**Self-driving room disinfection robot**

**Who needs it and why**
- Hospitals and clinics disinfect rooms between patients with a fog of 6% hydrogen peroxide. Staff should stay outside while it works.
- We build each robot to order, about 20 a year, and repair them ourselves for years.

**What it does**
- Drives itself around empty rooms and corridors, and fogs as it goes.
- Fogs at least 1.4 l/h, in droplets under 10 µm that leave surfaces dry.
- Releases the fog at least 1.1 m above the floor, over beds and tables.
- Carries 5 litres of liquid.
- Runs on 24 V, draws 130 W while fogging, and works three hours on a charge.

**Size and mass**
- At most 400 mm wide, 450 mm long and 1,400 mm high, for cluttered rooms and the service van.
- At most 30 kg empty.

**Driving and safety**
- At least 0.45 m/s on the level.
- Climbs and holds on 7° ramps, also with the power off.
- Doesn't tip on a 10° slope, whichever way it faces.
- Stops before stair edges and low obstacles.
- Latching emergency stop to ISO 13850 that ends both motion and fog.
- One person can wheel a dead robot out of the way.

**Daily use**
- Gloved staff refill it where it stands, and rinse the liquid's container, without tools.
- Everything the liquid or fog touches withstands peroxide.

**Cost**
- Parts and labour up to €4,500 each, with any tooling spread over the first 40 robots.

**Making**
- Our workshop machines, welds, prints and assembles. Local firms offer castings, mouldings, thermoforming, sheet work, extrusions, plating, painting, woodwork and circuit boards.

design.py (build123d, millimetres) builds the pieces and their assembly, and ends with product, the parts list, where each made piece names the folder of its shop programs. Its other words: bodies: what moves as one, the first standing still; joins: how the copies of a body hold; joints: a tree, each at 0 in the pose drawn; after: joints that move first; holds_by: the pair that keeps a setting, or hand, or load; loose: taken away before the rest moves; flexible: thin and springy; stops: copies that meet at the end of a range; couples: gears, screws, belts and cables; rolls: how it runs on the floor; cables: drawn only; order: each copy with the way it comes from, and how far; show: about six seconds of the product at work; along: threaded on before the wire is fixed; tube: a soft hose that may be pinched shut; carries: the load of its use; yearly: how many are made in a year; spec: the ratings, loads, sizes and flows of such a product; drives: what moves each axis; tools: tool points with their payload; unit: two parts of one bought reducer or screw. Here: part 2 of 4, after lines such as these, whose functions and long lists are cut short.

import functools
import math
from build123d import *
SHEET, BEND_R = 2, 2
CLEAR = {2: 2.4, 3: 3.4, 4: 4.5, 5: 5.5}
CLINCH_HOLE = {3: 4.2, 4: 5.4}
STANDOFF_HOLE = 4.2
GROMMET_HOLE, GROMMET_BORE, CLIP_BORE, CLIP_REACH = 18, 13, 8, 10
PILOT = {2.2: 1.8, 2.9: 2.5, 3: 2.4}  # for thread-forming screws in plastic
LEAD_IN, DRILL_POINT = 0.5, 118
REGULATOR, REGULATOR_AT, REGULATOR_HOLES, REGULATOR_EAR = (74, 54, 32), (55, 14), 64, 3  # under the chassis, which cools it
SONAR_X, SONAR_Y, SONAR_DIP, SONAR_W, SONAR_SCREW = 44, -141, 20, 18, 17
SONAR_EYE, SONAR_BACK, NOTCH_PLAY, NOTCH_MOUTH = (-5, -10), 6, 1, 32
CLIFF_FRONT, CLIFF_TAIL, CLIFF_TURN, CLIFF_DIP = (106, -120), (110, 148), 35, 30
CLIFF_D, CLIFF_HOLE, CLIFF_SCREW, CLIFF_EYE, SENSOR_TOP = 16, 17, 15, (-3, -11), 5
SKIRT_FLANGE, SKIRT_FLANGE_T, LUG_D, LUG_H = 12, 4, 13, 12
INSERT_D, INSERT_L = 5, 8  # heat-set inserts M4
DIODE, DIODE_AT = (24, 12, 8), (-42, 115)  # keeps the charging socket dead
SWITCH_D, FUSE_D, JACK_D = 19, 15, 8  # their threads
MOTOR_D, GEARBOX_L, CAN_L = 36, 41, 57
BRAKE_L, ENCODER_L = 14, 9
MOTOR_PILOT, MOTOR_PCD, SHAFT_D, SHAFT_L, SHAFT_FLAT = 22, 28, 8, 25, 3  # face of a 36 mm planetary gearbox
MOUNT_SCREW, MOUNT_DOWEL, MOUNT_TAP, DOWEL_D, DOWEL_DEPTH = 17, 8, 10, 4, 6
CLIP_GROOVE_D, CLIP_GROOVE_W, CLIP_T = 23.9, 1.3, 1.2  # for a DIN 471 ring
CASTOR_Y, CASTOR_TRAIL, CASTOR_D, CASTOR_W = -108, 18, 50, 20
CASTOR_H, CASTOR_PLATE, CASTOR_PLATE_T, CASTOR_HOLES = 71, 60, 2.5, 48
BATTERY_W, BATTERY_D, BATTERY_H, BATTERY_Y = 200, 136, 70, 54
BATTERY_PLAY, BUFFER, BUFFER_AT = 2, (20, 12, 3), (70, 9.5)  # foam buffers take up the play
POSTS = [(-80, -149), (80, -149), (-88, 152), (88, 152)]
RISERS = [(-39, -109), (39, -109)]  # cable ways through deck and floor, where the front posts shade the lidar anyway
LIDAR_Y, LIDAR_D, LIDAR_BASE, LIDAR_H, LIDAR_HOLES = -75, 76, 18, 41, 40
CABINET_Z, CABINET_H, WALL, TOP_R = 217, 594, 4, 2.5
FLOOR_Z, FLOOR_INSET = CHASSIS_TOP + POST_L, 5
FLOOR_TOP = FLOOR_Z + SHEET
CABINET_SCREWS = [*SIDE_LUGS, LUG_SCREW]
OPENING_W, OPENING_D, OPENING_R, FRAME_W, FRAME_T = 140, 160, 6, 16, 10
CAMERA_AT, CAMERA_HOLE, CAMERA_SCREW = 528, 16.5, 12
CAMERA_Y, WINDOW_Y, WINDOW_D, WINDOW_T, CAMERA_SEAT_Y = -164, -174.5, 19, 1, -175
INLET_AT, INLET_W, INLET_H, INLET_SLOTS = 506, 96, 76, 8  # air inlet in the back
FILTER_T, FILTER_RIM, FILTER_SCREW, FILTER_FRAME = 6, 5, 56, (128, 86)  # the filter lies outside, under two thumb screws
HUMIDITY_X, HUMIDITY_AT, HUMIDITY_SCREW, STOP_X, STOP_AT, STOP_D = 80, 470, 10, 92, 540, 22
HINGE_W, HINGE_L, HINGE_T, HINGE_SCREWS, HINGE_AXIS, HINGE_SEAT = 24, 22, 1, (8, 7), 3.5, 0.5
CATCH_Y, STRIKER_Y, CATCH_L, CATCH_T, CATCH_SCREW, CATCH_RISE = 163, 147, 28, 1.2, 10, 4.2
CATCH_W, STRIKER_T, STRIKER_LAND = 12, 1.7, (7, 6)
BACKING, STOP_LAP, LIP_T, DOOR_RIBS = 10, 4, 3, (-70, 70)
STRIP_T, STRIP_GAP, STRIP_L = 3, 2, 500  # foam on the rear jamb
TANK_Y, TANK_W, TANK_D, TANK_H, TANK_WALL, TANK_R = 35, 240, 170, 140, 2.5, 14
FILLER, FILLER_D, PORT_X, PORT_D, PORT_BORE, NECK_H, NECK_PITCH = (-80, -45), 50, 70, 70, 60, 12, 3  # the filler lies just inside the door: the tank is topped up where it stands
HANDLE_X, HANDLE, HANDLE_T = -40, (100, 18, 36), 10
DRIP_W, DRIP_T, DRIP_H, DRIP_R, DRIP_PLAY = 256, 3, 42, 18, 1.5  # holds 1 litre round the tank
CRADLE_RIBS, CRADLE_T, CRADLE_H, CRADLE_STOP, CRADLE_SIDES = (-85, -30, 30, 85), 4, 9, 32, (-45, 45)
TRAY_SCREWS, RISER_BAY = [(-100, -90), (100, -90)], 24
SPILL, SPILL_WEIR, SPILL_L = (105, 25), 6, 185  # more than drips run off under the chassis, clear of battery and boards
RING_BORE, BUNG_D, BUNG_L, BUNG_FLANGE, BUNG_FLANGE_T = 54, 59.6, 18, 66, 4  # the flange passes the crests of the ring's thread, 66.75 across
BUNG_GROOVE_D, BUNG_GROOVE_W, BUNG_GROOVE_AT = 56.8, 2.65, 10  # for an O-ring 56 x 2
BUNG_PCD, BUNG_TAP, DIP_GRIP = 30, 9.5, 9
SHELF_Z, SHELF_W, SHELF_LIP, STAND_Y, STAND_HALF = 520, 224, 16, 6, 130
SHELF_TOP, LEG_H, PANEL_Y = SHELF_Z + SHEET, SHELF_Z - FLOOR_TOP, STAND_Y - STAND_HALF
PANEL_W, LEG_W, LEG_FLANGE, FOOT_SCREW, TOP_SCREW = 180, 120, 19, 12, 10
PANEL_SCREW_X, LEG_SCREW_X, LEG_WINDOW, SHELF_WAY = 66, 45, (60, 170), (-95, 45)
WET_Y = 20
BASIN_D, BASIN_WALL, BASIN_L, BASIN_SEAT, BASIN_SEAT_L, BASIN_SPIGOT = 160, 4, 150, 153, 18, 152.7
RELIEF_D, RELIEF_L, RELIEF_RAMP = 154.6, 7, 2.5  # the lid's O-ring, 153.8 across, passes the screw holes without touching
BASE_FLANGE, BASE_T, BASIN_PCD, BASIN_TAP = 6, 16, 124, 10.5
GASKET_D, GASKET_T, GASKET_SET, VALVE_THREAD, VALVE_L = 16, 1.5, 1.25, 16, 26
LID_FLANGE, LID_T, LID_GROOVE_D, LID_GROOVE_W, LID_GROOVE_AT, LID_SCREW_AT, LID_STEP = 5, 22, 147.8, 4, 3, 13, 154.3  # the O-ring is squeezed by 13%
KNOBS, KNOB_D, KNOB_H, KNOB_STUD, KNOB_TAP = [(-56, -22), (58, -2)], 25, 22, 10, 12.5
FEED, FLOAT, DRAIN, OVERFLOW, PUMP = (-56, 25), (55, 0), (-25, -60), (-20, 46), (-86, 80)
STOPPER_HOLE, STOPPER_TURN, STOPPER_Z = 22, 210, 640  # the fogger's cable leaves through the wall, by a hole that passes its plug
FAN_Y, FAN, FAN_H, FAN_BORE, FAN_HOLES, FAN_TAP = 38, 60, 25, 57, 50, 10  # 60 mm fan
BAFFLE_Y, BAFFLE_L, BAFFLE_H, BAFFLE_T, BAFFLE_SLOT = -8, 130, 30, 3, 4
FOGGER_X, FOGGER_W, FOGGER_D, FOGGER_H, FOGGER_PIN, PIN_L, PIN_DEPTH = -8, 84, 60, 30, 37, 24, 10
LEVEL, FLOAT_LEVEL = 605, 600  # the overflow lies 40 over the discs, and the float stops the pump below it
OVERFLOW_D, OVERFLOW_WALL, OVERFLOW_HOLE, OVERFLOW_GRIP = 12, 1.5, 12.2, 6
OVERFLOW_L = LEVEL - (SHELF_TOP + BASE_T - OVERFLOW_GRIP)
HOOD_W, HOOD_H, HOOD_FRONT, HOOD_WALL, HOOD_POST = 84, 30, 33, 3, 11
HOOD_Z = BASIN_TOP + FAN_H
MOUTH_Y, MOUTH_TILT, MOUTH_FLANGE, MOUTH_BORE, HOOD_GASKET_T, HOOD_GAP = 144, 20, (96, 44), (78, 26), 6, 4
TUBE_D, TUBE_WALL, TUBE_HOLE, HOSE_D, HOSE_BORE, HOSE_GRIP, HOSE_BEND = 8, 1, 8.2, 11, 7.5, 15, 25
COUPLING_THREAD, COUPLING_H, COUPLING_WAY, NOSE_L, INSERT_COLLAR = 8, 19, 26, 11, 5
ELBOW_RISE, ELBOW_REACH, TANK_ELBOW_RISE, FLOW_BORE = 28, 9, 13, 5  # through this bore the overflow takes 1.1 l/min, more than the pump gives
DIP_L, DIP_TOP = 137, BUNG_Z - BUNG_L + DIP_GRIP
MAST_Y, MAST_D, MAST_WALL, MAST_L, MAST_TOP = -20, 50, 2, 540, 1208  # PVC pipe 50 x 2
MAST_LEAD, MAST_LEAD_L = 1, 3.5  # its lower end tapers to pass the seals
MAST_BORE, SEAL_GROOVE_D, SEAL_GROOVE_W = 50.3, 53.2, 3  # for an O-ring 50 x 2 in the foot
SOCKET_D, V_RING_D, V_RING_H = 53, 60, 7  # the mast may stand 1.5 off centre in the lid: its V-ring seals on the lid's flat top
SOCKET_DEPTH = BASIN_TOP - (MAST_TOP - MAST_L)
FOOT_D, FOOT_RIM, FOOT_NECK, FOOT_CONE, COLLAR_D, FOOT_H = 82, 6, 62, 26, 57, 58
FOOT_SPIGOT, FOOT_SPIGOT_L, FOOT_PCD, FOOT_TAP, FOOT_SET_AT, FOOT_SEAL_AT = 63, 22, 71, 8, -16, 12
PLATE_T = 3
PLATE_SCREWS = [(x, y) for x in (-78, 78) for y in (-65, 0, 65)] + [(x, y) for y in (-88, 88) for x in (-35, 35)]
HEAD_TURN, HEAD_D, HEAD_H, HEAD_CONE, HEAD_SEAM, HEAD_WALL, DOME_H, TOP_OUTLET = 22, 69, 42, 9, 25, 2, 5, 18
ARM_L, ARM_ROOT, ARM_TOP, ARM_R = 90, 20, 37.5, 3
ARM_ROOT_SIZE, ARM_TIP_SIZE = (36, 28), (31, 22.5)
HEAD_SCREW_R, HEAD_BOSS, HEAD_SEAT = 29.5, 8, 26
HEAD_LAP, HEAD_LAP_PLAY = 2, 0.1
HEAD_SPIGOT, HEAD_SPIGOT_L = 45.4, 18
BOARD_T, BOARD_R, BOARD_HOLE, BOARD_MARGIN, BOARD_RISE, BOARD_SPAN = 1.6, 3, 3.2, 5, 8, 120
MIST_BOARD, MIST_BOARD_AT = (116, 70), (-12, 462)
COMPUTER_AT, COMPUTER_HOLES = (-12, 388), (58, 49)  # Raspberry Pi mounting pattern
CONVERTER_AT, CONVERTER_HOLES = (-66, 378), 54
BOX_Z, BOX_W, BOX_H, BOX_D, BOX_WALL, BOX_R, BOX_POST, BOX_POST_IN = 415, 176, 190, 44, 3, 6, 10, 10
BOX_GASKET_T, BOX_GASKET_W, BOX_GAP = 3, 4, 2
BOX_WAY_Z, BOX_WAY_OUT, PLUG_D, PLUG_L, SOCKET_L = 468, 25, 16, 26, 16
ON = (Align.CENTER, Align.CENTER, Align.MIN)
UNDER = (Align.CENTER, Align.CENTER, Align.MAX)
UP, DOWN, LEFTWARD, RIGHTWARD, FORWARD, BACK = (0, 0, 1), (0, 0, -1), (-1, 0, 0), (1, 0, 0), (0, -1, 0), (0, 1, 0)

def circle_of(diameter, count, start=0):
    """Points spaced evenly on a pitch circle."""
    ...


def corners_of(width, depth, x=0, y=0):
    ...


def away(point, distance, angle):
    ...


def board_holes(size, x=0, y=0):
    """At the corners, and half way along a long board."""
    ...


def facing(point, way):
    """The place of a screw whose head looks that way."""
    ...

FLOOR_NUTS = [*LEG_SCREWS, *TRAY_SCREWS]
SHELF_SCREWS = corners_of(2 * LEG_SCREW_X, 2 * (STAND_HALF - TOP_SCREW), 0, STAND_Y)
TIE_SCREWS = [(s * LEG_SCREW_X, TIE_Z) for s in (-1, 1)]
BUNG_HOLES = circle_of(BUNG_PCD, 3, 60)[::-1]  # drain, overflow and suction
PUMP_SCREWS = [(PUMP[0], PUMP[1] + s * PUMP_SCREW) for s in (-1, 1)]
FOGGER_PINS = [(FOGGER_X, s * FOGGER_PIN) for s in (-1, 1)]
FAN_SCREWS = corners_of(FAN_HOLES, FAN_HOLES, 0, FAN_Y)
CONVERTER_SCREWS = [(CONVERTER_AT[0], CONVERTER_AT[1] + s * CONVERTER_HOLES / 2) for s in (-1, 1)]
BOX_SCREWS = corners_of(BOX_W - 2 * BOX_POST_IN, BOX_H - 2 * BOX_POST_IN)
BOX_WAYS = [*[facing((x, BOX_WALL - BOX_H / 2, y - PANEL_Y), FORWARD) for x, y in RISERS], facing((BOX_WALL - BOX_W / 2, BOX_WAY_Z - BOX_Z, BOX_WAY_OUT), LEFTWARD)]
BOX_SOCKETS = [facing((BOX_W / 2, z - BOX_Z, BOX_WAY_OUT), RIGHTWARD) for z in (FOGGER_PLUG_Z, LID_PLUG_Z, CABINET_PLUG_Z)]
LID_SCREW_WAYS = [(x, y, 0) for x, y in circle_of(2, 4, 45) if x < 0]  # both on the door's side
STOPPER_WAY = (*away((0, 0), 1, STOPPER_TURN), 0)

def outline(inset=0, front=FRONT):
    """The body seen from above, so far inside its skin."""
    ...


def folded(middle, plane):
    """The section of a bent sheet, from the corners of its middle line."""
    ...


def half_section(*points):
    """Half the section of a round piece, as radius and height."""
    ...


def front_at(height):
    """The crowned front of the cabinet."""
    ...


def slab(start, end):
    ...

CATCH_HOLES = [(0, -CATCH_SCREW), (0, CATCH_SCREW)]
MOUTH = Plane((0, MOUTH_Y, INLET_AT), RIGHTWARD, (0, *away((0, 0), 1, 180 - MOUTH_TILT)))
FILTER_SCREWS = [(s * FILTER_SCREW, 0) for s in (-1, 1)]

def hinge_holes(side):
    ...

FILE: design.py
def make_cabinet_floor():
    with BuildPart() as floor:
        extrude(outline(FLOOR_INSET, front_at(0)), SHEET)
        for places, d in ((POSTS, CLEAR[5]), (CABINET_SCREWS, CLEAR[4]), (FLOOR_NUTS, CLINCH_HOLE[4]), (RISERS, GROMMET_HOLE), ([SPILL], TUBE_D + 1)):
            with Locations(*places):
                Hole(d / 2)
    return floor.part


def make_camera_window():
    with BuildPart() as window:
        Cylinder(WINDOW_D / 2, WINDOW_T, align=ON)
    return window.part


def make_air_filter():
    with BuildPart() as mat:
        with BuildSketch():
            RectangleRounded(INLET_W, INLET_H, 2)
        extrude(amount=FILTER_T)
    return mat.part


def make_filter_frame():
    with BuildPart() as frame:
        with BuildSketch():
            RectangleRounded(*FILTER_FRAME, 4)
            with GridLocations(INLET_W / 2 - 2, 0, 2, 1):
                RectangleRounded(INLET_W / 2 - 7, INLET_H - 10, 3, mode=Mode.SUBTRACT)
        extrude(amount=SHEET)
        with Locations(*FILTER_SCREWS):
            Hole(CLEAR[4] / 2)
    return frame.part


# ---------------------------------------------------------------- Tank, stand and fog basin


def make_drip_tray():
    """Lines the floor under the whole shelf. The tank stands on ribs between sloping stops, and the rim runs round the cables' ways."""
    front, rear, side = TANK_Y - TANK_D / 2 - DRIP_PLAY, TANK_Y + TANK_D / 2 + DRIP_PLAY, TANK_W / 2 + DRIP_PLAY
    top, wall = DRIP_T + CRADLE_H, DRIP_W / 2 - 1
    bays = [(x, y - RISER_BAY / 2) for x, y in RISERS]
    with BuildPart() as tray:
        with BuildSketch():
            with Locations((0, STAND_Y)):
                RectangleRounded(DRIP_W, DRIP_W, DRIP_R)
            with Locations(*bays):
                SlotCenterToCenter(RISER_BAY, RISER_BAY, rotation=90, mode=Mode.SUBTRACT)
        extrude(amount=DRIP_H)
        with BuildSketch(Plane.XY.offset(DRIP_T)):
            with Locations((0, STAND_Y)):
                RectangleRounded(DRIP_W - 2 * DRIP_T, DRIP_W - 2 * DRIP_T, DRIP_R - DRIP_T)
            with Locations(*bays):
                SlotCenterToCenter(RISER_BAY, RISER_BAY + 2 * DRIP_T, rotation=90, mode=Mode.SUBTRACT)
            with Locations(*TRAY_SCREWS):
                Circle(LUG_D / 2, mode=Mode.SUBTRACT)
        extrude(amount=DRIP_H, mode=Mode.SUBTRACT)
        with BuildSketch(*[Plane.YZ.offset(x) for x in CRADLE_RIBS]):
            Polygon((front - 12, 1), (STAND_Y + wall, 1), (STAND_Y + wall, DRIP_H), (rear + 5, DRIP_H), (rear, CRADLE_STOP), (rear, top), (front, top), (front, CRADLE_STOP),
                    (front - 5, DRIP_H), (front - 8, DRIP_H), align=None)
        extrude(amount=CRADLE_T / 2, both=True)
        with BuildSketch(*[Plane.XZ.offset(-TANK_Y - y) for y in CRADLE_SIDES]):
            Polygon((side, 1), (wall, 1), (wall, DRIP_H), (wall - 2, DRIP_H), (side, CRADLE_STOP), align=None)
            mirror(about=Plane.YZ)
        extrude(amount=CRADLE_T / 2, both=True)
        with Locations(SPILL):
            Cylinder(TUBE_D, DRIP_T + SPILL_WEIR, align=ON)
            Hole(TUBE_HOLE / 2)
        with Locations(*TRAY_SCREWS):
            Hole(CLEAR[4] / 2)
    return tray.part


LEG_LINE = [(LEG_FLANGE, SHEET / 2), (SHEET / 2, SHEET / 2), (SHEET / 2, LEG_H - SHEET / 2), (SHEET - LEG_FLANGE, LEG_H - SHEET / 2)]


def stand_leg(width, screw_x):
    """A Z-shaped leg: its foot points outward along +y, its top inward."""
    with BuildPart() as leg:
        extrude(folded(LEG_LINE, Plane.YZ), width / 2, both=True)
        with Locations((-screw_x, FOOT_SCREW), (screw_x, FOOT_SCREW)):
            Hole(CLEAR[4] / 2)
        with Locations((-LEG_SCREW_X, -TOP_SCREW), (LEG_SCREW_X, -TOP_SCREW)):
            Hole(CLINCH_HOLE[4] / 2)
    return leg.part


def make_board_panel():
    """The front leg, and the back of the boards' box. It stands turned about, so that its x runs against the robot's."""
    with BuildPart() as panel:
        add(stand_leg(PANEL_W, PANEL_SCREW_X))
        with BuildSketch(Plane((0, 0, -FLOOR_TOP), RIGHTWARD, FORWARD)):
            for places, d in ((board_holes(MIST_BOARD, *MIST_BOARD_AT) + corners_of(*COMPUTER_HOLES, *COMPUTER_AT), STANDOFF_HOLE), (CONVERTER_SCREWS, CLINCH_HOLE[3]),
                              ([(x, BOX_Z + y) for x, y in BOX_SCREWS], CLEAR[3])):
                with Locations(*places):
                    Circle(d / 2)
        extrude(amount=-SHEET, mode=Mode.SUBTRACT)
    return panel.part


def make_board_box():
    """Four walls on the panel. The corner posts stand proud of them, and stop the lid when its gasket is squeezed by a third."""
    with BuildPart() as box:
        with BuildSketch():
            RectangleRounded(BOX_W, BOX_H, BOX_R)
            RectangleRounded(BOX_W - 2 * BOX_WALL, BOX_H - 2 * BOX_WALL, BOX_R - BOX_WALL, mode=Mode.SUBTRACT)
            with Locations(*corners_of(BOX_W - 2 * BOX_POST_IN + 2, BOX_H - 2 * BOX_POST_IN + 2)):
                RectangleRounded(BOX_POST + 4, BOX_POST + 4, 3)
        extrude(amount=BOX_D)
        with Locations(*BOX_SCREWS):
            Cylinder(BOX_POST / 2, BOX_D + BOX_GAP, align=ON)
            Cylinder(PILOT[2.9] / 2, 10, align=ON, mode=Mode.SUBTRACT)
        with Locations((0, 0, BOX_D + BOX_GAP)), Locations(*BOX_SCREWS):
            Hole(INSERT_D / 2, INSERT_L + 2)
        for places, d in ((BOX_WAYS, GROMMET_HOLE), (BOX_SOCKETS, PLUG_D + 0.5)):
            with Locations(*places):
                Cylinder(d / 2, 4 * BOX_WALL, mode=Mode.SUBTRACT)
    return box.part


def make_box_gasket():
    with BuildPart() as gasket:
        with BuildSketch():
            RectangleRounded(BOX_W, BOX_H, BOX_R)
            offset(amount=-BOX_GASKET_W, mode=Mode.SUBTRACT)
        extrude(amount=BOX_GASKET_T)
    return gasket.part


def make_box_lid():
    with BuildPart() as lid:
        with BuildSketch():
            RectangleRounded(BOX_W, BOX_H, BOX_R)
        extrude(amount=SHEET)
        with Locations(*BOX_SCREWS):
            Hole(CLEAR[4] / 2)
    return lid.part


def make_rear_leg():
    with BuildPart() as leg:
        add(stand_leg(LEG_W, LEG_SCREW_X))
        with BuildSketch(Plane((0, 0, LEG_H / 2), LEFTWARD, BACK)):
            RectangleRounded(*LEG_WINDOW, 10)
            with Locations(*[(x, z - FLOOR_TOP - LEG_H / 2) for x, z in TIE_SCREWS]):
                Circle(CLINCH_HOLE[4] / 2)
        extrude(amount=SHEET, mode=Mode.SUBTRACT)
    return leg.part


SHELF_HALF = (SHELF_W - SHEET) / 2
SHELF_LINE = [(-SHELF_HALF, SHELF_LIP), (-SHELF_HALF, SHEET / 2), (SHELF_HALF, SHEET / 2), (SHELF_HALF, SHEET - SHELF_LIP)]


def make_shelf():
    """The lip on the door's side stands up, out of the way of hand, funnel and tank."""
    with BuildPart() as shelf:
        extrude(folded(SHELF_LINE, Plane.XZ), STAND_HALF + SHEET, both=True)
        with BuildSketch(Plane((0, -STAND_Y, 0))):
            for places, d in ((SHELF_SCREWS, CLEAR[4]), ([SHELF_WAY], GROMMET_HOLE)):
                with Locations(*places):
                    Circle(d / 2)
            for places, d in (([DRAIN], 36), ([OVERFLOW], COUPLING_WAY), ([FLOAT, PUMP], GASKET_D + 1), (PUMP_SCREWS + circle_of(BASIN_PCD, 4, 45), CLEAR[4])):
                with Locations((0, WET_Y)), Locations(*places):
                    Circle(d / 2)
        extrude(amount=SHEET, mode=Mode.SUBTRACT)
    return shelf.part


def make_bung():
    with BuildPart() as bung:
        revolve(half_section((0, -BUNG_L), (BUNG_D / 2, -BUNG_L), (BUNG_D / 2, 0), (BUNG_FLANGE / 2, 0), (BUNG_FLANGE / 2, BUNG_FLANGE_T), (0, BUNG_FLANGE_T)))
        add(sleeve(BUNG_GROOVE_D, BUNG_FLANGE, BUNG_GROOVE_AT - BUNG_L, BUNG_GROOVE_AT + BUNG_GROOVE_W - BUNG_L), mode=Mode.SUBTRACT)
        chamfer(bung.edges().group_by(Axis.Z)[0] + bung.edges().group_by(Axis.Z)[-1], 2 * LEAD_IN)
        with Locations(*BUNG_HOLES):
            Hole(TUBE_HOLE / 2)
        with Locations((0, 0, BUNG_FLANGE_T)), Locations(*BUNG_HOLES):  # M10 for the elbows
            Hole(5, BUNG_TAP)
            Hole(4.25, BUNG_TAP + 2.5)
    return bung.part


def pipe(d, wall, length):
    with BuildPart() as tube:
        Cylinder(d / 2, length, align=ON)
        Hole(d / 2 - wall)
    return tube.part


def make_dip_tube():
    return pipe(TUBE_D, TUBE_WALL, DIP_L)


def make_spill_tube():
    return pipe(TUBE_D, TUBE_WALL, SPILL_L)


def make_overflow_tube():
    return pipe(OVERFLOW_D, OVERFLOW_WALL, OVERFLOW_L)


def make_basin_floor():
    with BuildPart() as floor:
        revolve(half_section((0, 0), (BASIN_D / 2, 0), (BASIN_D / 2, BASE_FLANGE), (BASIN_SPIGOT / 2, BASE_FLANGE), (BASIN_SPIGOT / 2, BASE_T), (0, BASE_T)))
        chamfer(floor.edges().group_by(Axis.Z)[0] + floor.edges().group_by(Axis.Z)[-1], 2 * LEAD_IN)
        with Locations(DRAIN, FLOAT, OVERFLOW):  # M10 for the valve, the float switch and the overflow's coupling
            Hole(5)
        with Locations((*OVERFLOW, BASE_T - OVERFLOW_GRIP)):  # the overflow tube's socket ends in the drill's point
            Cylinder(OVERFLOW_HOLE / 2, OVERFLOW_GRIP, align=ON, mode=Mode.SUBTRACT)
            Cone(0, OVERFLOW_HOLE / 2, OVERFLOW_HOLE / 2 / math.tan(math.radians(DRILL_POINT / 2)), align=UNDER, mode=Mode.SUBTRACT)
        with Locations(*[facing((x, y, 0), DOWN) for x, y in circle_of(BASIN_PCD, 4, 45)]):
            Hole(2, BASIN_TAP)
            Hole(1.65, BASIN_TAP + 2)
        with Locations((0, 0, BASE_T)), Locations(*FOGGER_PINS):
            Hole(DOWEL_D / 2, PIN_DEPTH)
    return floor.part


def make_basin_wall():
    height, seat, relief = BASIN_L + LID_FLANGE - LID_T + LID_SCREW_AT, BASIN_SEAT / 2, RELIEF_D / 2
    with BuildPart() as wall:
        add(pipe(BASIN_D, BASIN_WALL, BASIN_L))
        with Locations(facing((0, 0, 0), DOWN), (0, 0, BASIN_L)):  # bored seats for floor and lid
            Hole(seat, BASIN_SEAT_L)
        revolve(half_section((0, 0), (seat + 2 * LEAD_IN, 0), (seat, 2 * LEAD_IN), (0, 2 * LEAD_IN)), mode=Mode.SUBTRACT)
        revolve(half_section((0, BASIN_L), (relief + LEAD_IN, BASIN_L), (relief, BASIN_L - LEAD_IN), (relief, BASIN_L - RELIEF_L), (seat, BASIN_L - RELIEF_L - RELIEF_RAMP),
                             (0, BASIN_L - RELIEF_L - RELIEF_RAMP)), mode=Mode.SUBTRACT)
        with Locations(*[facing((0, 0, height), way) for way in LID_SCREW_WAYS]):
            Cylinder(CLEAR[4] / 2, BASIN_D, align=ON, mode=Mode.SUBTRACT)
        with Locations(facing((0, 0, STOPPER_Z - SHELF_TOP - BASE_FLANGE), STOPPER_WAY)):
            Cylinder(STOPPER_HOLE / 2, BASIN_D, align=ON, mode=Mode.SUBTRACT)
    return wall.part


def make_basin_lid():
    spigot, groove, flange = BASIN_SPIGOT / 2, LID_GROOVE_D / 2, LID_T - LID_FLANGE
    with BuildPart() as lid:
        revolve(half_section((0, 0), (spigot, 0), (spigot, LID_GROOVE_AT), (groove, LID_GROOVE_AT), (groove, LID_GROOVE_AT + LID_GROOVE_W), (spigot, LID_GROOVE_AT + LID_GROOVE_W),
                             (spigot, flange - RELIEF_L), (LID_STEP / 2, flange - RELIEF_L), (LID_STEP / 2, flange), (BASIN_D / 2, flange), (BASIN_D / 2, LID_T), (0, LID_T)))
        chamfer(lid.edges().group_by(Axis.Z)[0] + lid.edges().group_by(Axis.Z)[-1], 2 * LEAD_IN)
        with Locations((0, MAST_Y - WET_Y, LID_T)):  # the mast's socket
            Hole(MAST_D / 2 - MAST_WALL)
            Hole(SOCKET_D / 2, SOCKET_DEPTH)
            Cone(SOCKET_D / 2, SOCKET_D / 2 + LEAD_IN, LEAD_IN, align=UNDER, mode=Mode.SUBTRACT)
        for place, d in (((0, FAN_Y), FAN_BORE), (FEED, 10)):
            with Locations(place):
                Hole(d / 2)
        with Locations((0, 0, LID_T)), Locations(*KNOBS):
            Hole(3, KNOB_TAP)
            Hole(2.5, KNOB_TAP + 2)
        with BuildSketch():
            with Locations((0, BAFFLE_Y)):
                SlotCenterToCenter(BAFFLE_L + 1, BAFFLE_T + 0.2)
        extrude(amount=BAFFLE_SLOT, mode=Mode.SUBTRACT)
        with Locations(*[Pos(x, y, LID_T) for x, y in FAN_SCREWS], *[facing(Vector(way) * LID_STEP / 2 + Vector(0, 0, LID_SCREW_AT), way) for way in LID_SCREW_WAYS]):
            Cylinder(2, FAN_TAP, align=UNDER, mode=Mode.SUBTRACT)
            Cylinder(1.65, FAN_TAP + 2, align=UNDER, mode=Mode.SUBTRACT)
    return lid.part


def make_baffle():
    with BuildPart() as baffle:
        Box(BAFFLE_L, BAFFLE_T, BAFFLE_H)
    return baffle.part


def make_fan_hood():
    """z = 0 lies on the fan; its mouth looks back."""
    face = Plane(MOUTH.origin + Vector(0, -WET_Y - FAN_Y, CABINET_Z - HOOD_Z), MOUTH.x_dir, MOUTH.z_dir).offset(HOOD_GAP)
    start = Plane((0, -HOOD_FRONT, HOOD_H / 2), LEFTWARD, BACK)
    with BuildPart() as hood:
        with BuildSketch(start):
            RectangleRounded(HOOD_W, HOOD_H, HOOD_WALL)
        extrude(amount=MOUTH_Y)
        split(bisect_by=face)
        with BuildSketch(face):
            RectangleRounded(*MOUTH_FLANGE, 3)
        extrude(amount=HOOD_WALL)
        with BuildSketch(start.offset(HOOD_WALL)):
            Rectangle(HOOD_W - 2 * HOOD_WALL, HOOD_H - 2 * HOOD_WALL)
        extrude(amount=MOUTH_Y, mode=Mode.SUBTRACT)
        Cylinder(FAN_BORE / 2, HOOD_WALL, align=ON, mode=Mode.SUBTRACT)
        with Locations(*corners_of(FAN_HOLES, FAN_HOLES)):  # wells for the fan's screws
            Cylinder(HOOD_POST / 2, HOOD_H, align=ON)
            Hole(CLEAR[4] / 2)
            with Locations((0, 0, HOOD_WALL)):
                Cylinder(3.9, HOOD_H, align=ON, mode=Mode.SUBTRACT)
    return hood.part


def make_hood_gasket():
    with BuildPart() as gasket:
        with BuildSketch():
            RectangleRounded(*MOUTH_FLANGE, 3)
            RectangleRounded(*MOUTH_BORE, 1, mode=Mode.SUBTRACT)
        extrude(amount=HOOD_GASKET_T)
    return gasket.part


# ---------------------------------------------------------------- Mast and head


def make_mast_plate():
    """The floor of the top opening; z = 0 is its face."""
    depth = FRAME_T - WALL
    with BuildPart() as plate:
        with BuildSketch():
            RectangleRounded(OPENING_W - 1.2, OPENING_D - 1.2, OPENING_R)
        extrude(amount=-depth)
        with BuildSketch(Plane.XY.offset(-depth)):
            RectangleRounded(OPENING_W + 2 * FRAME_W - 2, OPENING_D + 2 * FRAME_W - 2, OPENING_R)
        extrude(amount=-PLATE_T)
        Hole(FOOT_SPIGOT / 2 + 0.4)
        with Locations(*PLATE_SCREWS, *circle_of(FOOT_PCD, 4, 45)):
            Hole(CLEAR[3] / 2)
    return plate.part


def make_mast_foot():
    bore, groove = MAST_BORE / 2, SEAL_GROOVE_D / 2
    with BuildPart() as foot:
        revolve(half_section((bore, -FOOT_SPIGOT_L), (FOOT_SPIGOT / 2, -FOOT_SPIGOT_L), (FOOT_SPIGOT / 2, 0), (FOOT_D / 2, 0), (FOOT_D / 2, FOOT_RIM), (FOOT_NECK / 2, FOOT_CONE),
                             (COLLAR_D / 2, FOOT_CONE), (COLLAR_D / 2, FOOT_H), (bore, FOOT_H), (bore, FOOT_SEAL_AT + SEAL_GROOVE_W), (groove, FOOT_SEAL_AT + SEAL_GROOVE_W),
                             (groove, FOOT_SEAL_AT), (bore, FOOT_SEAL_AT)))
        chamfer(foot.edges().group_by(Axis.Z)[0] + foot.edges().group_by(Axis.Z)[-1], LEAD_IN)
        with Locations(*circle_of(FOOT_PCD, 4, 45)):
            Cylinder(1.5, FOOT_TAP, align=ON, mode=Mode.SUBTRACT)
            Cylinder(1.25, FOOT_TAP + 1.5, align=ON, mode=Mode.SUBTRACT)
        with Locations(facing((0, 0, FOOT_SET_AT), LEFTWARD)):  # thumb screw, reached through the door
            Cylinder(1.5, FOOT_D, align=ON, mode=Mode.SUBTRACT)
    return foot.part


def make_mast():
    outside, bore = MAST_D / 2, MAST_D / 2 - MAST_WALL
    with BuildPart() as mast:
        revolve(half_section((bore, 0), (outside - MAST_LEAD, 0), (outside, MAST_LEAD_L), (outside, MAST_L), (bore, MAST_L)))
    return mast.part


def nozzle(inset):
    """One arm of the head along x, or with an inset its bore. The underside falls toward the mast, so that drops run back."""
    with BuildPart() as arm:
        for x, (width, height) in ((ARM_ROOT, ARM_ROOT_SIZE), (ARM_L, ARM_TIP_SIZE)):
            with BuildSketch(Plane.YZ.offset(x)):
                with Locations((0, ARM_TOP - height / 2)):
                    RectangleRounded(width - 2 * inset, height - 2 * inset, ARM_R - inset)
        loft(ruled=True)
    return arm.part


HEAD_SCREWS = circle_of(2 * HEAD_SCREW_R, 4)


@functools.cache
def head_shell():
    """z = 0 is the top of the mast; the arms lie on the diagonals."""
    hub, bore, shoulder = HEAD_D / 2, HEAD_SPIGOT / 2 - HEAD_WALL, HEAD_H - DOME_H
    with BuildPart() as head:
        with BuildSketch(Plane.XZ):
            with BuildLine():
                Polyline((0, HEAD_H), (0, -HEAD_SPIGOT_L), (HEAD_SPIGOT / 2 - LEAD_IN, -HEAD_SPIGOT_L), (HEAD_SPIGOT / 2, 2 - HEAD_SPIGOT_L), (HEAD_SPIGOT / 2, 0), (MAST_D / 2 + 1, 0),
                         (hub, HEAD_CONE), (hub, shoulder))
                RadiusArc((hub, shoulder), (hub - DOME_H + 1, HEAD_H - 1), 1 - DOME_H)
                TangentArc((TOP_OUTLET / 2, HEAD_H), (hub - DOME_H + 1, HEAD_H - 1), tangent=(1, 0))
                Line((TOP_OUTLET / 2, HEAD_H), (0, HEAD_H))
            make_face()
        revolve()
        with PolarLocations(0, 4, 45):
            add(nozzle(0))
        revolve(half_section((0, -HEAD_SPIGOT_L), (bore, -HEAD_SPIGOT_L), (bore, 0), (MAST_D / 2, HEAD_WALL + 1), (hub - HEAD_WALL, HEAD_CONE + 1), (hub - HEAD_WALL, shoulder),
                             (hub - 2 * HEAD_WALL, HEAD_H - HEAD_WALL - 1), (TOP_OUTLET / 2, HEAD_H - HEAD_WALL), (TOP_OUTLET / 2, HEAD_H), (0, HEAD_H)), mode=Mode.SUBTRACT)
        with PolarLocations(0, 4, 45):
            add(nozzle(HEAD_WALL), mode=Mode.SUBTRACT)
        with Locations((0, 0, HEAD_CONE - 0.5)), Locations(*HEAD_SCREWS):  # screw bosses
            Cylinder(HEAD_BOSS / 2, HEAD_H - HEAD_CONE - 2, align=ON)
    return head.part


def over_seam(inset):
    """What lies over the head's seam, and in the lap under it: the upper half's lip hangs inside the lower wall, so that drops run past the joint."""
    with BuildPart() as lap:
        Cylinder(HEAD_D / 2 - inset, HEAD_H, align=ON)
        with PolarLocations(0, 4, 45):
            add(nozzle(inset))
        add(slab(HEAD_SEAM - HEAD_LAP, HEAD_SEAM), mode=Mode.INTERSECT)
        add(slab(HEAD_SEAM, HEAD_H + 1))
    return lap.part


def make_lower_head():
    with BuildPart() as half:
        add(head_shell())
        add(over_seam((HEAD_WALL - HEAD_LAP_PLAY) / 2), mode=Mode.SUBTRACT)
        with Locations((0, 0, HEAD_SEAM)), Locations(*HEAD_SCREWS):
            Hole(PILOT[2.2] / 2, 10)
    return half.part


def make_upper_head():
    with BuildPart() as half:
        add(head_shell())
        add(over_seam((HEAD_WALL + HEAD_LAP_PLAY) / 2), mode=Mode.INTERSECT)
        with Locations(*HEAD_SCREWS):
            Hole(1.25)
            with Locations((0, 0, HEAD_SEAT)):
                Cylinder(2.4, HEAD_H, align=ON, mode=Mode.SUBTRACT)
    return half.part


# ---------------------------------------------------------------- Standard parts


def socket_screw(d, length, head, key, depth):
    """A screw with a hexagon socket, from the section of its head."""
    top = head[-1][1]
    with BuildPart() as screw:
        revolve(half_section((0, -length), (0.38 * d, -length), (d / 2, 0.12 * d - length), (d / 2, 0), *head, (0, top)))
        with BuildSketch(Plane.XY.offset(top)):
            RegularPolygon(key / 2, 6, major_radius=False)
        extrude(amount=-depth, mode=Mode.SUBTRACT)
    return screw.part


def make_cap_screw(d, length):
    head, key = {3: (5.5, 2.5), 4: (7, 3), 5: (8.5, 4)}[d]
    return socket_screw(d, length, [(head / 2, 0), (head / 2, 0.9 * d), (0.45 * head, d)], key, 0.55 * d)


def make_button_screw(d, length):
    key = {2.5: 1.5, 3: 2, 4: 2.5, 5: 3}[d]
    return socket_screw(d, length, [(0.94 * d, 0), (0.94 * d, 0.08 * d), (0.85 * d, 0.22 * d), (0.65 * d, 0.42 * d), (0.38 * d, 0.55 * d)], key, 0.33 * d)


def make_set_screw(d, length):
    return socket_screw(d, length, [(0.45 * d, 0)], d / 2, d / 2)

def make_pan_screw(d, length, tapping=True):
    head, height = (1.9 * d, 0.83 * d) if tapping else (2 * d, 0.8 * d)
    tip = [(0.1 * d, -length), (d / 2, 0.8 * d - length)] if tapping else [(0.38 * d, -length), (d / 2, 0.12 * d - length)]
    with BuildPart() as screw:
        revolve(half_section((0, -length), *tip, (d / 2, 0), (head / 2, 0), (head / 2, 0.5 * height), (0.32 * head, height), (0, height)))
        with Locations((0, 0, height)), PolarLocations(0, 2, angular_range=180):
            Box(d, 0.22 * d, 0.55 * height, align=UNDER, mode=Mode.SUBTRACT)
    return screw.part


def make_countersunk_screw(d, length):
    with BuildPart() as screw:
        revolve(half_section((0, -length), (0.1, -length), (d / 2, 1.2 * d - length), (d / 2, -d / 2), (d, 0), (0, 0)))
        with PolarLocations(0, 2, angular_range=180):
            Box(d, 0.22 * d, 0.4 * d, align=UNDER, mode=Mode.SUBTRACT)
    return screw.part


def make_thumb_screw(d, length):
    """DIN 653; its knurl is left undrawn."""
    head, height = 2 * d, d - 0.5
    return turned((0, -length), (0.38 * d, -length), (d / 2, 0.12 * d - length), (d / 2, 0), (head - 0.4, 0), (head, 0.4), (head, height - 0.4), (head - 0.4, height), (0, height))


def make_nut(d, flats, height):
    with BuildPart() as nut:
        with BuildSketch():
            RegularPolygon(flats / 2, 6, major_radius=False)
            Circle(d / 2, mode=Mode.SUBTRACT)
        extrude(amount=height)
    return nut.part


def turned(*points):
    with BuildPart() as piece:
        revolve(half_section(*points))
    return piece.part


def sleeve(bore, outside, start, end):
    return turned((bore / 2, start), (outside / 2, start), (outside / 2, end), (bore / 2, end))


def make_clinch_nut(d):
    body, height = {3: (6.3, 1.5), 4: (7.9, 2)}[d]
    return turned((d / 2, -0.9), (CLINCH_HOLE[d] / 2, -0.9), (CLINCH_HOLE[d] / 2, 0), (body / 2, 0), (body / 2, height), (d / 2, height))


def make_slot_nut():
    """Lies in a post's slot; z counts outward from the post's axis."""
    with BuildPart() as nut:
        with BuildSketch(Plane.XZ):
            Polygon((3.3, 5), (5, 6.7), (5, 8.2), (2.95, 8.2), (2.95, 9.4), (-2.95, 9.4), (-2.95, 8.2), (-5, 8.2), (-5, 6.7), (-3.3, 5), align=None)
        extrude(amount=5, both=True)
        Hole(2)
    return nut.part


def make_cable_clip():
    """z = 0 is its sticky face; the cables run along y."""
    with BuildPart() as clip:
        Box(14, 14, 2, align=ON)
        with BuildSketch(Plane.XZ):
            Rectangle(5, CLIP_REACH, align=(Align.CENTER, Align.MIN))
            with Locations((0, CLIP_REACH)):
                Circle(CLIP_BORE / 2 + 1)
                Circle(CLIP_BORE / 2, mode=Mode.SUBTRACT)
        extrude(amount=3, both=True)
    return clip.part


def make_dowel(d, length):
    return turned((0, 0), (0.4 * d, 0), (d / 2, 0.1 * d), (d / 2, length - 0.1 * d), (0.4 * d, length), (0, length))


def make_o_ring(bore, cord):
    with BuildPart() as ring:
        Torus((bore + cord) / 2, cord / 2)
    return ring.part


def make_grommet(panel):
    bore, hole, lip = GROMMET_BORE / 2, GROMMET_HOLE / 2, GROMMET_HOLE / 2 + 2
    return turned((bore, -2), (hole, -2), (hole + 1, 0), (hole, 0), (hole, panel), (lip, panel), (lip, panel + 1), (hole, panel + 2), (bore, panel + 2))


def make_circlip():
    """DIN 471 for a 25 shaft: 3 wide at its back, with lugs of 4.4."""
    with BuildPart() as clip:
        with BuildSketch():
            with Locations((0, -0.6)):
                Circle(CLIP_GROOVE_D / 2 + 2.4)
            with Locations((0, CLIP_GROOVE_D / 2 + 1.2)):
                RectangleRounded(11, 5.4, 2)
            Circle(CLIP_GROOVE_D / 2, mode=Mode.SUBTRACT)
            Rectangle(2, CLIP_GROOVE_D, align=(Align.CENTER, Align.MIN), mode=Mode.SUBTRACT)
            with Locations((0, CLIP_GROOVE_D / 2 + 1.8)), GridLocations(6.4, 0, 2, 1):
                Circle(1, mode=Mode.SUBTRACT)
        extrude(amount=CLIP_T)
    return clip.part


def make_v_ring():
    """VA-50, stretched on the mast; z = 0 is the face that its lip presses on."""
    bore, outside = MAST_D / 2 - 0.6, V_RING_D / 2
    return turned((bore, V_RING_H), (outside - 2, V_RING_H), (outside, 3.5), (outside - 3, 3), (outside + 0.8, 0.4), (outside + 0.3, -0.3), (bore, 2))


def make_cable_stopper():
    """Sits on the fogger's cable, and is pushed in from inside the basin; z = 0 is its flange's face."""
    body = STOPPER_HOLE / 2 + 0.25
    return turned((2.5, -2.5), (body + 2, -2.5), (body + 2, 0), (body, 0), (body, 6.5), (body - 1, 9), (2.5, 9))


def make_lid_knob():
    head = KNOB_D / 2
    return turned((0, -KNOB_STUD), (2.3, -KNOB_STUD), (3, 0.7 - KNOB_STUD), (3, 0), (6, 0), (5, KNOB_H - 9), (head, KNOB_H - 6), (head, KNOB_H - 3), (head - 4, KNOB_H), (0, KNOB_H))


# ---------------------------------------------------------------- Bought units


def make_gearbox():
    with BuildPart() as case:
        revolve(half_section((SHAFT_D / 2 + 0.02, 2), (MOTOR_PILOT / 2, 2), (MOTOR_PILOT / 2, 0), (MOTOR_D / 2, 0), (MOTOR_D / 2, -GEARBOX_L), (2, -GEARBOX_L), (2, 4 - GEARBOX_L),
                             (15, 4 - GEARBOX_L), (15, -14), (SHAFT_D / 2 + 0.02, -14)))
        with Locations(*circle_of(MOTOR_PCD, 4, 45)):
            Cylinder(1.5, 7, align=UNDER, mode=Mode.SUBTRACT)
    return case.part


def make_gearbox_shaft():
    """The output with its planet stages; their teeth are left undrawn."""
    with BuildPart() as shaft:
        revolve(half_section((0, SHAFT_L), (SHAFT_D / 2 - LEAD_IN, SHAFT_L), (SHAFT_D / 2, SHAFT_L - LEAD_IN), (SHAFT_D / 2, -14.05), (14.5, -14.05), (14.5, 4.05 - GEARBOX_L),
                             (3.6, 4.05 - GEARBOX_L), (3.6, 13 - GEARBOX_L), (0, 13 - GEARBOX_L)))
        with Locations((0, -SHAFT_FLAT, SHAFT_L)):
            Box(SHAFT_D, SHAFT_D, 16, align=(Align.CENTER, Align.MAX, Align.MAX), mode=Mode.SUBTRACT)
    return shaft.part


def make_motor_stator():
    return turned((1.62, 0), (MOTOR_D / 2 - 0.2, 0), (MOTOR_D / 2 - 0.2, -CAN_L), (1.62, -CAN_L), (1.62, 5 - CAN_L), (13, 5 - CAN_L), (13, -4), (1.62, -4))


def make_motor_rotor():
    """Sun pinion, armature, commutator, the brake's disc and the encoder's magnet on one shaft."""
    disc, magnet = -CAN_L - 2.05, -CAN_L - BRAKE_L - 4
    return turned((0, 12), (3.3, 12), (3.3, 5), (1.6, 5), (1.6, -4.05), (4, -4.05), (4, -7), (12.5, -7), (12.5, -41), (4.5, -41), (4.5, 5.05 - CAN_L), (1.6, 5.05 - CAN_L),
                  (1.6, disc), (13, disc), (13, disc - 1.9), (1.6, disc - 1.9), (1.6, magnet), (7, magnet), (7, magnet - 2), (0, magnet - 2))


def make_motor_brake():
    """Springs clamp the disc when its coil is off; it is drawn lifted, with coil, springs and armature left undrawn."""
    return turned((3, 0), (MOTOR_D / 2, 0), (MOTOR_D / 2, -BRAKE_L), (3, -BRAKE_L), (3, -4), (14, -4), (14, -2), (3, -2))


def make_encoder():
    return turned((0, -ENCODER_L), (MOTOR_D / 2 - 1, -ENCODER_L), (MOTOR_D / 2, 1 - ENCODER_L), (MOTOR_D / 2, 0), (3, 0), (3, -3), (MOTOR_D / 2 - 2, -3), (MOTOR_D / 2 - 2, 2 - ENCODER_L), (0, 2 - ENCODER_L))


def tread(d, bore, width, shoulder):
    with BuildPart() as tyre:
        Cylinder(d / 2, width)
        fillet(tyre.edges().filter_by(GeomType.CIRCLE), shoulder)
        Hole(bore / 2)
    return tyre.part


def make_castor_plate():
    with BuildPart() as plate:
        with BuildSketch():
            RectangleRounded(CASTOR_PLATE, CASTOR_PLATE, 6)
            with Locations(*corners_of(CASTOR_HOLES, CASTOR_HOLES)):
                Circle(CLEAR[5] / 2, mode=Mode.SUBTRACT)
        extrude(amount=-CASTOR_PLATE_T)
        revolve(half_section((0, 0), (17, 0), (17, -7), (5, -7), (5, -13.1), (9, -13.1), (9, -15), (0, -15)))  # ball race and king pin
    return plate.part


def make_castor_fork():
    """z = 0 is the top of the plate; the wheel trails along +y."""
    axle, cheek = CASTOR_D / 2 - CASTOR_H, CASTOR_W / 2 + 1.5
    with BuildPart() as fork:
        add(sleeve(10.06, 38, -13.05, -7.02))
        with BuildSketch(Plane.YZ.offset(cheek), Plane.YZ.offset(-cheek - 2)) as side:
            Polygon((-12, -12), (CASTOR_TRAIL - 7, axle - 6), (CASTOR_TRAIL + 7, axle - 6), (CASTOR_TRAIL + 7, axle + 8), (13, -12), align=None)
            fillet(side.vertices().group_by(Axis.Y)[0], 5)
        extrude(amount=2)
        with Locations(facing((0, CASTOR_TRAIL, axle), RIGHTWARD)):
            Cylinder(3, 2 * cheek + 12)
            for way in (0, 180):
                with Locations(Rot(way, 0, 0) * Pos(0, 0, cheek + 2)):
                    add(make_nut(5, 10, 4))
    return fork.part


def make_castor_wheel():
    half = CASTOR_W / 2
    return turned((3.03, -half - 1.45), (6, -half - 1.45), (6, -4), (14, -4), (14, -half), (17, -half), (17, half), (14, half), (14, 4), (6, 4), (6, half + 1.45), (3.03, half + 1.45))


def make_battery():
    with BuildPart() as pack:
        Box(BATTERY_W, BATTERY_D, BATTERY_H, align=ON)
        fillet(pack.edges(), 3)
        with Locations((0, BATTERY_D / 2, 25)):  # socket for the power and charging leads
            Box(24, 20, 14, align=ON)
    return pack.part


def make_lidar_base():
    with BuildPart() as base:
        revolve(half_section((0, 0), (LIDAR_D / 2, 0), (LIDAR_D / 2, LIDAR_BASE - 2), (LIDAR_D / 2 - 2, LIDAR_BASE), (8, LIDAR_BASE), (8, LIDAR_BASE + 8), (11, LIDAR_BASE + 8),
                             (11, LIDAR_BASE + 10), (0, LIDAR_BASE + 10)))
        with Locations(*corners_of(LIDAR_HOLES, LIDAR_HOLES)):
            Cylinder(1.5, 6, align=ON, mode=Mode.SUBTRACT)
    return base.part


def make_lidar_head():
    top = LIDAR_H - LIDAR_BASE
    with BuildPart() as head:
        revolve(half_section((8.03, 0.05), (12, 0.05), (12, 0.6), (LIDAR_D / 2 - 2, 0.6), (LIDAR_D / 2 - 2, top - 3), (LIDAR_D / 2 - 5, top), (0, top), (0, 10.5), (11.5, 10.5), (11.5, 7.95), (8.03, 7.95)))
        with Locations(*[facing((x, 12 - LIDAR_D / 2, 12), FORWARD) for x in (-13, 13)]):  # laser and lens
            Cylinder(5.5, 12, align=ON, mode=Mode.SUBTRACT)
    return head.part


def sensor_foot(screw, turn):
    """z = 0 lies on the chassis."""
    with BuildPart() as foot:
        with BuildSketch():
            SlotCenterToCenter(2 * screw, 9, rotation=turn)
            with Locations(*circle_of(2 * screw, 2, turn)):
                Circle(CLEAR[3] / 2, mode=Mode.SUBTRACT)
        extrude(amount=SHEET)
    return foot.part


def sensor_face(eye, dip):
    """Looks along -y, so far downward."""
    return Plane((0, *eye), RIGHTWARD, (0, *away((0, 0), 1, 180 + dip)))


def make_sonar():
    """Looks ahead under the skirt, for feet and whatever else is lower than the lidar's plane."""
    face = sensor_face(SONAR_EYE, SONAR_DIP)
    with BuildPart() as sonar:
        with Locations((0, SONAR_BACK, SENSOR_TOP)):
            Box(SONAR_W, 14, 22, align=(Align.CENTER, Align.MAX, Align.MAX))
        split(bisect_by=face, keep=Keep.BOTTOM)
        with Locations(face):
            Hole(6, 1)
        add(sensor_foot(SONAR_SCREW, 0))
    return sonar.part


def make_cliff_sensor():
    face = sensor_face(CLIFF_EYE, CLIFF_DIP)
    with BuildPart() as sensor:
        with Locations((0, 0, SENSOR_TOP)):
            Cylinder(CLIFF_D / 2, 20, align=UNDER)
        split(bisect_by=face, keep=Keep.BOTTOM)
        with Locations(face), GridLocations(6.4, 0, 2, 1):
            Hole(2.5, 1)
        add(sensor_foot(CLIFF_SCREW, 90))
    return sensor.part


def panel_part(thread, depth, face, lugs=10):
    """A control that a nut holds in a panel: the panel's face is z = 0, and two lugs end at the given depth."""
    with BuildPart() as part:
        revolve(half_section((0, 6 - depth), (thread / 2 - 0.5, 6 - depth), (thread / 2 - 0.5, -12), (thread / 2, -12), (thread / 2, 0), *face, (0, face[-1][1])))
        with Locations((-lugs / 2, 0, -depth), (lugs / 2, 0, -depth)):
            Box(0.8, 4.8, 6, align=ON)
    return part.part


def make_rotary_switch():
    with BuildPart() as switch:
        add(panel_part(SWITCH_D, 36, [(11.5, 0), (11.5, 2), (10, 3)]))
        Box(3, 16, 14, align=ON)
    return switch.part


def make_fuse_holder():
    return panel_part(FUSE_D, 36, [(9, 0), (9, 3), (7, 3), (7, 10), (6, 11)])


def make_stop_button():
    return panel_part(STOP_D, 38, [(14.5, 0), (14.5, 8), (10, 8), (10, 16), (20, 16), (20, 21), (17, 25), (10, 28)])


def make_charge_socket():
    return turned((0, -13), (3.25, -13), (3.25, -8), (4, -8), (4, 0), (5, 0), (5, 2), (2.85, 2), (2.85, -7), (1, -7), (1, 1), (0, 1))


def make_socket_cap():
    return turned((1.05, -4), (2.9, -4), (2.9, 2), (6, 2), (6, 4), (3, 4.5), (3, 8), (0, 8), (0, 1.5), (1.05, 1.5))


def make_charge_diode():
    with BuildPart() as diode:
        Box(*DIODE, align=ON)
        fillet(diode.edges().filter_by(Axis.Z), 2)
    return diode.part


def make_loom_socket():
    """z = 0 is the face of the wall; the plug's ring screws onto its nose."""
    return turned((0, -SOCKET_L), (6.5, -SOCKET_L), (6.5, -10), (PLUG_D / 2, -10), (PLUG_D / 2, 0), (10, 0), (10, 3), (PLUG_D / 2, 3), (PLUG_D / 2, 12), (0, 12))


def make_loom_plug():
    return turned((PLUG_D / 2, 3), (10, 3), (10, 15), (8, 16), (8, PLUG_L - 1), (7, PLUG_L), (0, PLUG_L), (0, 13), (PLUG_D / 2, 13))


def hinge_leaf(side, knuckles):
    """z = 0 is the seat; the pin runs along y."""
    with BuildPart() as leaf:
        with Locations((side * (HINGE_W / 2 + 3) / 2, 0)):
            Box(HINGE_W / 2 - 3, HINGE_L, HINGE_T, align=ON)
        for start, end in knuckles:
            with BuildSketch(Plane.XZ.offset(-start)):
                Polygon((side * 3.5, 0), (side * 3.5, HINGE_T), (side * 2, HINGE_AXIS), (0, HINGE_AXIS), (0, 1.2), (side * 2, 0), align=None)
                with Locations((0, HINGE_AXIS)):
                    Circle(2.4)
            extrude(amount=end - start, dir=BACK)
        with Locations(*hinge_holes(side)):
            Hole(1.55)
        with Locations(facing((0, 0, HINGE_AXIS), BACK)):
            Cylinder(1 if side > 0 else 1.03, HINGE_L, mode=Mode.ADD if side > 0 else Mode.SUBTRACT)
    return leaf.part


def make_hinge_frame_leaf():
    return hinge_leaf(1, [(-HINGE_L / 2, -4), (4, HINGE_L / 2)])


def make_hinge_door_leaf():
    return hinge_leaf(-1, [(-3.95, 3.95)])


def make_catch_base():
    with BuildPart() as base:
        with BuildSketch():
            RectangleRounded(CATCH_W, CATCH_L, 2)
            with Locations(*CATCH_HOLES):
                Circle(1.55, mode=Mode.SUBTRACT)
        extrude(amount=CATCH_T)
        revolve(half_section((0, 0), (4.5, 0), (4.5, CATCH_RISE), (2, CATCH_RISE), (2, CATCH_RISE + 2), (3.8, CATCH_RISE + 2), (3, CATCH_RISE + 3.5), (0, CATCH_RISE + 4)))
    return base.part


def make_catch_button():
    reach = CATCH_Y - STRIKER_Y
    with BuildPart() as button:
        with BuildSketch():
            SlotCenterPoint((reach / 2, 0), (reach, 0), 9)
            Circle(2.02, mode=Mode.SUBTRACT)
        extrude(amount=2)
        with Locations((reach - 5, 0)):
            add(turned((0, 0), (2, 0), (2, 4), (3.5, 5), (3.5, 7), (2.5, 8), (0, 8)))
    return button.part


def make_striker():
    """Ramps 2.5 high lead the button up from both ends and from the pivot's side, over sunk screws, and draw the door onto its foam."""
    with BuildPart() as striker:
        Box(CATCH_W, CATCH_L, STRIKER_T, align=ON)
        with BuildSketch(Plane.XY.offset(STRIKER_T)):
            Rectangle(CATCH_W, CATCH_L)
        with BuildSketch(Plane(((CATCH_W - STRIKER_LAND[0]) / 2 - 1, 0, CATCH_RISE))):
            Rectangle(*STRIKER_LAND)
        loft()
        with Locations((0, 0, STRIKER_T)), Locations(*CATCH_HOLES):
            Hole(1.6)
            Cone(1.5, 3, 1.5, align=UNDER, mode=Mode.SUBTRACT)
            Cylinder(3.1, CATCH_RISE, align=ON, mode=Mode.SUBTRACT)
    return striker.part


def make_buffer():
    with BuildPart() as pad:
        Box(*BUFFER, align=ON)
    return pad.part


def make_door_seal():
    with BuildPart() as strip:
        Box(STRIP_T, STOP_LAP, STRIP_L, align=(Align.MAX, Align.MAX, Align.CENTER))
    return strip.part


def make_camera():
    """z = 0 is the face of its board; the lens looks along +z."""
    with BuildPart() as camera:
        Box(32, 32, BOARD_T, align=UNDER)
        revolve(half_section((0, 0), (8.5, 0), (8.5, 9), (4, 9), (3, 8), (0, 8)))
        with Locations((0, -10, -BOARD_T)):
            Box(10, 5, 5, align=UNDER)
        with Locations((-CAMERA_SCREW, CAMERA_SCREW), (CAMERA_SCREW, CAMERA_SCREW)):
            Hole(1.1)
    return camera.part


def make_humidity_sensor():
    with BuildPart() as sensor:
        Box(16, 28, SHEET, align=ON)
        Box(16, 12, 9, align=ON)
        with Locations((0, 0, 9)), GridLocations(4, 0, 3, 1):
            Box(1.5, 8, 2, align=UNDER, mode=Mode.SUBTRACT)
        with Locations((0, -HUMIDITY_SCREW), (0, HUMIDITY_SCREW)):
            Hole(1.55)
    return sensor.part


def make_computer():
    """The origin is the middle of the four holes; the USB and network sockets look along +x."""
    with BuildPart() as computer:
        with BuildSketch():
            with Locations((10, 0)):
                RectangleRounded(85, 56, 3)
            with Locations(*corners_of(*COMPUTER_HOLES)):
                Circle(1.35, mode=Mode.SUBTRACT)
        extrude(amount=BOARD_T)
        for x, y, size in ((45, -19, (18, 14, 17)), (45, -1, (18, 14, 17)), (44, 18, (21, 16, 15)), (0, 24.5, (50, 5, 10)), (-21, -25, (9, 7, 5))):
            with Locations((x, y)):
                Box(*size, align=ON)
        with Locations((-3, 2)):  # heat sink
            Box(24, 24, 5, align=ON)
            with GridLocations(4.4, 0, 6, 1):
                Box(1.4, 24, 13, align=ON)
    return computer.part


def make_converter():
    with BuildPart() as converter:
        with BuildSketch():
            RectangleRounded(CONVERTER_HOLES + 9, 14, 4)
            with GridLocations(CONVERTER_HOLES, 0, 2, 1):
                Circle(CLEAR[3] / 2, mode=Mode.SUBTRACT)
        extrude(amount=3)
        Box(44, 34, 16, align=ON)
        with GridLocations(6, 0, 8, 1):
            Box(2, 34, 20, align=ON)
    return converter.part


def make_regulator():
    """z = 0 lies against the chassis; the leads leave toward -y."""
    width, depth, height = REGULATOR
    with BuildPart() as regulator:
        with BuildSketch():
            RectangleRounded(20, REGULATOR_HOLES + 10, 4)
            with GridLocations(0, REGULATOR_HOLES, 1, 2):
                Circle(CLEAR[4] / 2, mode=Mode.SUBTRACT)
        extrude(amount=-REGULATOR_EAR)
        Box(width, depth, height - 8, align=UNDER)
        with GridLocations((width - 2) / 11, 0, 12, 1):
            Box(2, depth, height, align=UNDER)
    return regulator.part


def make_tank():
    with BuildPart() as tank:
        Box(TANK_W, TANK_D, TANK_H, align=ON)
        fillet(tank.edges(), TANK_R)
        offset(amount=-TANK_WALL, mode=Mode.SUBTRACT)
        for place, outside, bore in ((FILLER, FILLER_D, FILLER_D - 4 * TANK_WALL), ((PORT_X, 0), PORT_D, PORT_BORE)):
            with Locations((*place, TANK_H - 1)):
                Cylinder(outside / 2, NECK_H + 1, align=ON)
                Cylinder(bore / 2, 2 * NECK_H + 2, mode=Mode.SUBTRACT)
        with BuildSketch(Plane((HANDLE_X, 0, TANK_H - 1), RIGHTWARD, FORWARD)) as handle:
            Rectangle(HANDLE[0], HANDLE[2] + 1, align=(Align.CENTER, Align.MIN))
            Rectangle(HANDLE[0] - 2 * HANDLE_T, HANDLE[2] + 1 - HANDLE_T, align=(Align.CENTER, Align.MIN), mode=Mode.SUBTRACT)
            fillet(handle.vertices().filter_by(lambda v: v.Y > 1), HANDLE_T)
        extrude(amount=HANDLE[1] / 2, both=True)
    return tank.part


def screw_cap(thread, opening, depth):
    """z = 0 is the face that seals."""
    with BuildPart() as cap:
        revolve(half_section((opening / 2, 0), (thread / 2, 0), (thread / 2, -depth), (thread / 2 + 3, -depth), (thread / 2 + 3, 1.5), (thread / 2 + 2, 2.5), (opening / 2, 2.5)))
        with Locations((0, 0, -depth)), PolarLocations(thread / 2 + 3, 12):
            Cylinder(1.2, depth + 1, align=ON)
    return cap.part


def make_tank_cap():
    return screw_cap(FILLER_D, 2, NECK_H - 2)


def make_port_ring():
    return screw_cap(PORT_D, RING_BORE, NECK_H - 2 + BUNG_FLANGE_T)


def make_coupling_body():
    """z = 0 is its shoulder, and its thumb latch faces -x. The shut-off valves of both halves are left undrawn."""
    bore, top = FLOW_BORE / 2, COUPLING_H
    with BuildPart() as body:
        revolve(half_section((bore, -COUPLING_THREAD), (5, -COUPLING_THREAD), (5, 0), (7.5, 0), (7.5, top), (4, top), (4, top - 2.5), (3.6, top - 3), (3.6, top - 4), (4, top - 4),
                             (4, top - NOSE_L), (bore, top - NOSE_L)))
        add(make_nut(10, 17, 4))
        with Locations((-8.5, 0, top - 4)):
            Box(4, 8, 7)
    return body.part


def coupling_nose(height):
    """What plugs into a coupling's body and swivels there, with a collar up to that height; z = 0 is the body's shoulder."""
    tip, top = COUPLING_H - NOSE_L + 0.2, COUPLING_H
    return turned((0, tip), (3.4, tip), (4, tip + 0.8), (4, top - 4.1), (3.5, top - 4.1), (3.5, top - 2.4), (4, top - 2.4), (4, top), (6, top), (6, height), (0, height))


def barb(start):
    """For a hose that ends at z = start."""
    return turned((0, start - 5), (5, start - 5), (5, start), (TUBE_D / 2, start), (TUBE_D / 2, start + HOSE_GRIP - 2), (3.2, start + HOSE_GRIP), (0, start + HOSE_GRIP))


def elbow(stem, rise):
    """A stem with a barb along x at that height."""
    with BuildPart() as fitting:
        add(stem)
        with Locations(facing((0, 0, rise), RIGHTWARD)):
            add(barb(ELBOW_REACH))
            Cylinder(FLOW_BORE / 2 - 0.1, ELBOW_REACH + HOSE_GRIP, align=ON, mode=Mode.SUBTRACT)
        with Locations((0, 0, rise + 3)):
            Cylinder(FLOW_BORE / 2, rise + 3 + COUPLING_THREAD, align=UNDER, mode=Mode.SUBTRACT)
    return fitting.part


def make_coupling_elbow():
    return elbow(coupling_nose(ELBOW_RISE + 6), ELBOW_RISE)


def make_coupling_insert():
    with BuildPart() as insert:
        add(coupling_nose(COUPLING_H + INSERT_COLLAR))
        add(barb(COUPLING_H + INSERT_COLLAR))
        Hole(FLOW_BORE / 2)
    return insert.part


def make_tank_elbow():
    """z = 0 is its shoulder; the barb swivels on the threaded stem."""
    with BuildPart() as stem:
        revolve(half_section((0, -COUPLING_THREAD), (5, -COUPLING_THREAD), (5, 0), (7.5, 0), (7.5, 1), (6, 1), (6, TANK_ELBOW_RISE + 6), (0, TANK_ELBOW_RISE + 6)))
        add(make_nut(10, 14, 6))
    return elbow(stem.part, TANK_ELBOW_RISE)


def make_fogger():
    with BuildPart() as fogger:
        with BuildSketch():
            RectangleRounded(FOGGER_W, FOGGER_D, 10)
        extrude(amount=FOGGER_H)
        fillet(fogger.edges().group_by(Axis.Z)[-1], 2)
        with BuildSketch():
            SlotCenterToCenter(2 * FOGGER_PIN, 12, rotation=90)
        extrude(amount=SHEET)
        with Locations((0, -FOGGER_PIN), (0, FOGGER_PIN)):
            Hole(CLEAR[4] / 2)
        with Locations((6, 0, FOGGER_H)), GridLocations(30, 28, 2, 2):  # wells of the four 20 mm discs
            Hole(10, 3)
        with Locations((8 - FOGGER_W / 2, -18, FOGGER_H - 3)):  # cable boot
            Cylinder(4.5, 9, align=ON)
    return fogger.part


def make_float_switch():
    """z = 0 is the shoulder on the basin's floor."""
    level = FLOAT_LEVEL - SHELF_TOP - BASE_T - GASKET_SET
    with BuildPart() as switch:
        revolve(half_section((0, -BASE_T), (5, -BASE_T), (5, 0), (4, 0), (4, level - 14), (10, level - 14), (12, level - 12), (12, level + 6), (10, level + 8), (4, level + 8), (4, level + 13),
                             (7, level + 13), (7, level + 15), (0, level + 15)))
        add(make_nut(6, 16, 5))
    return switch.part
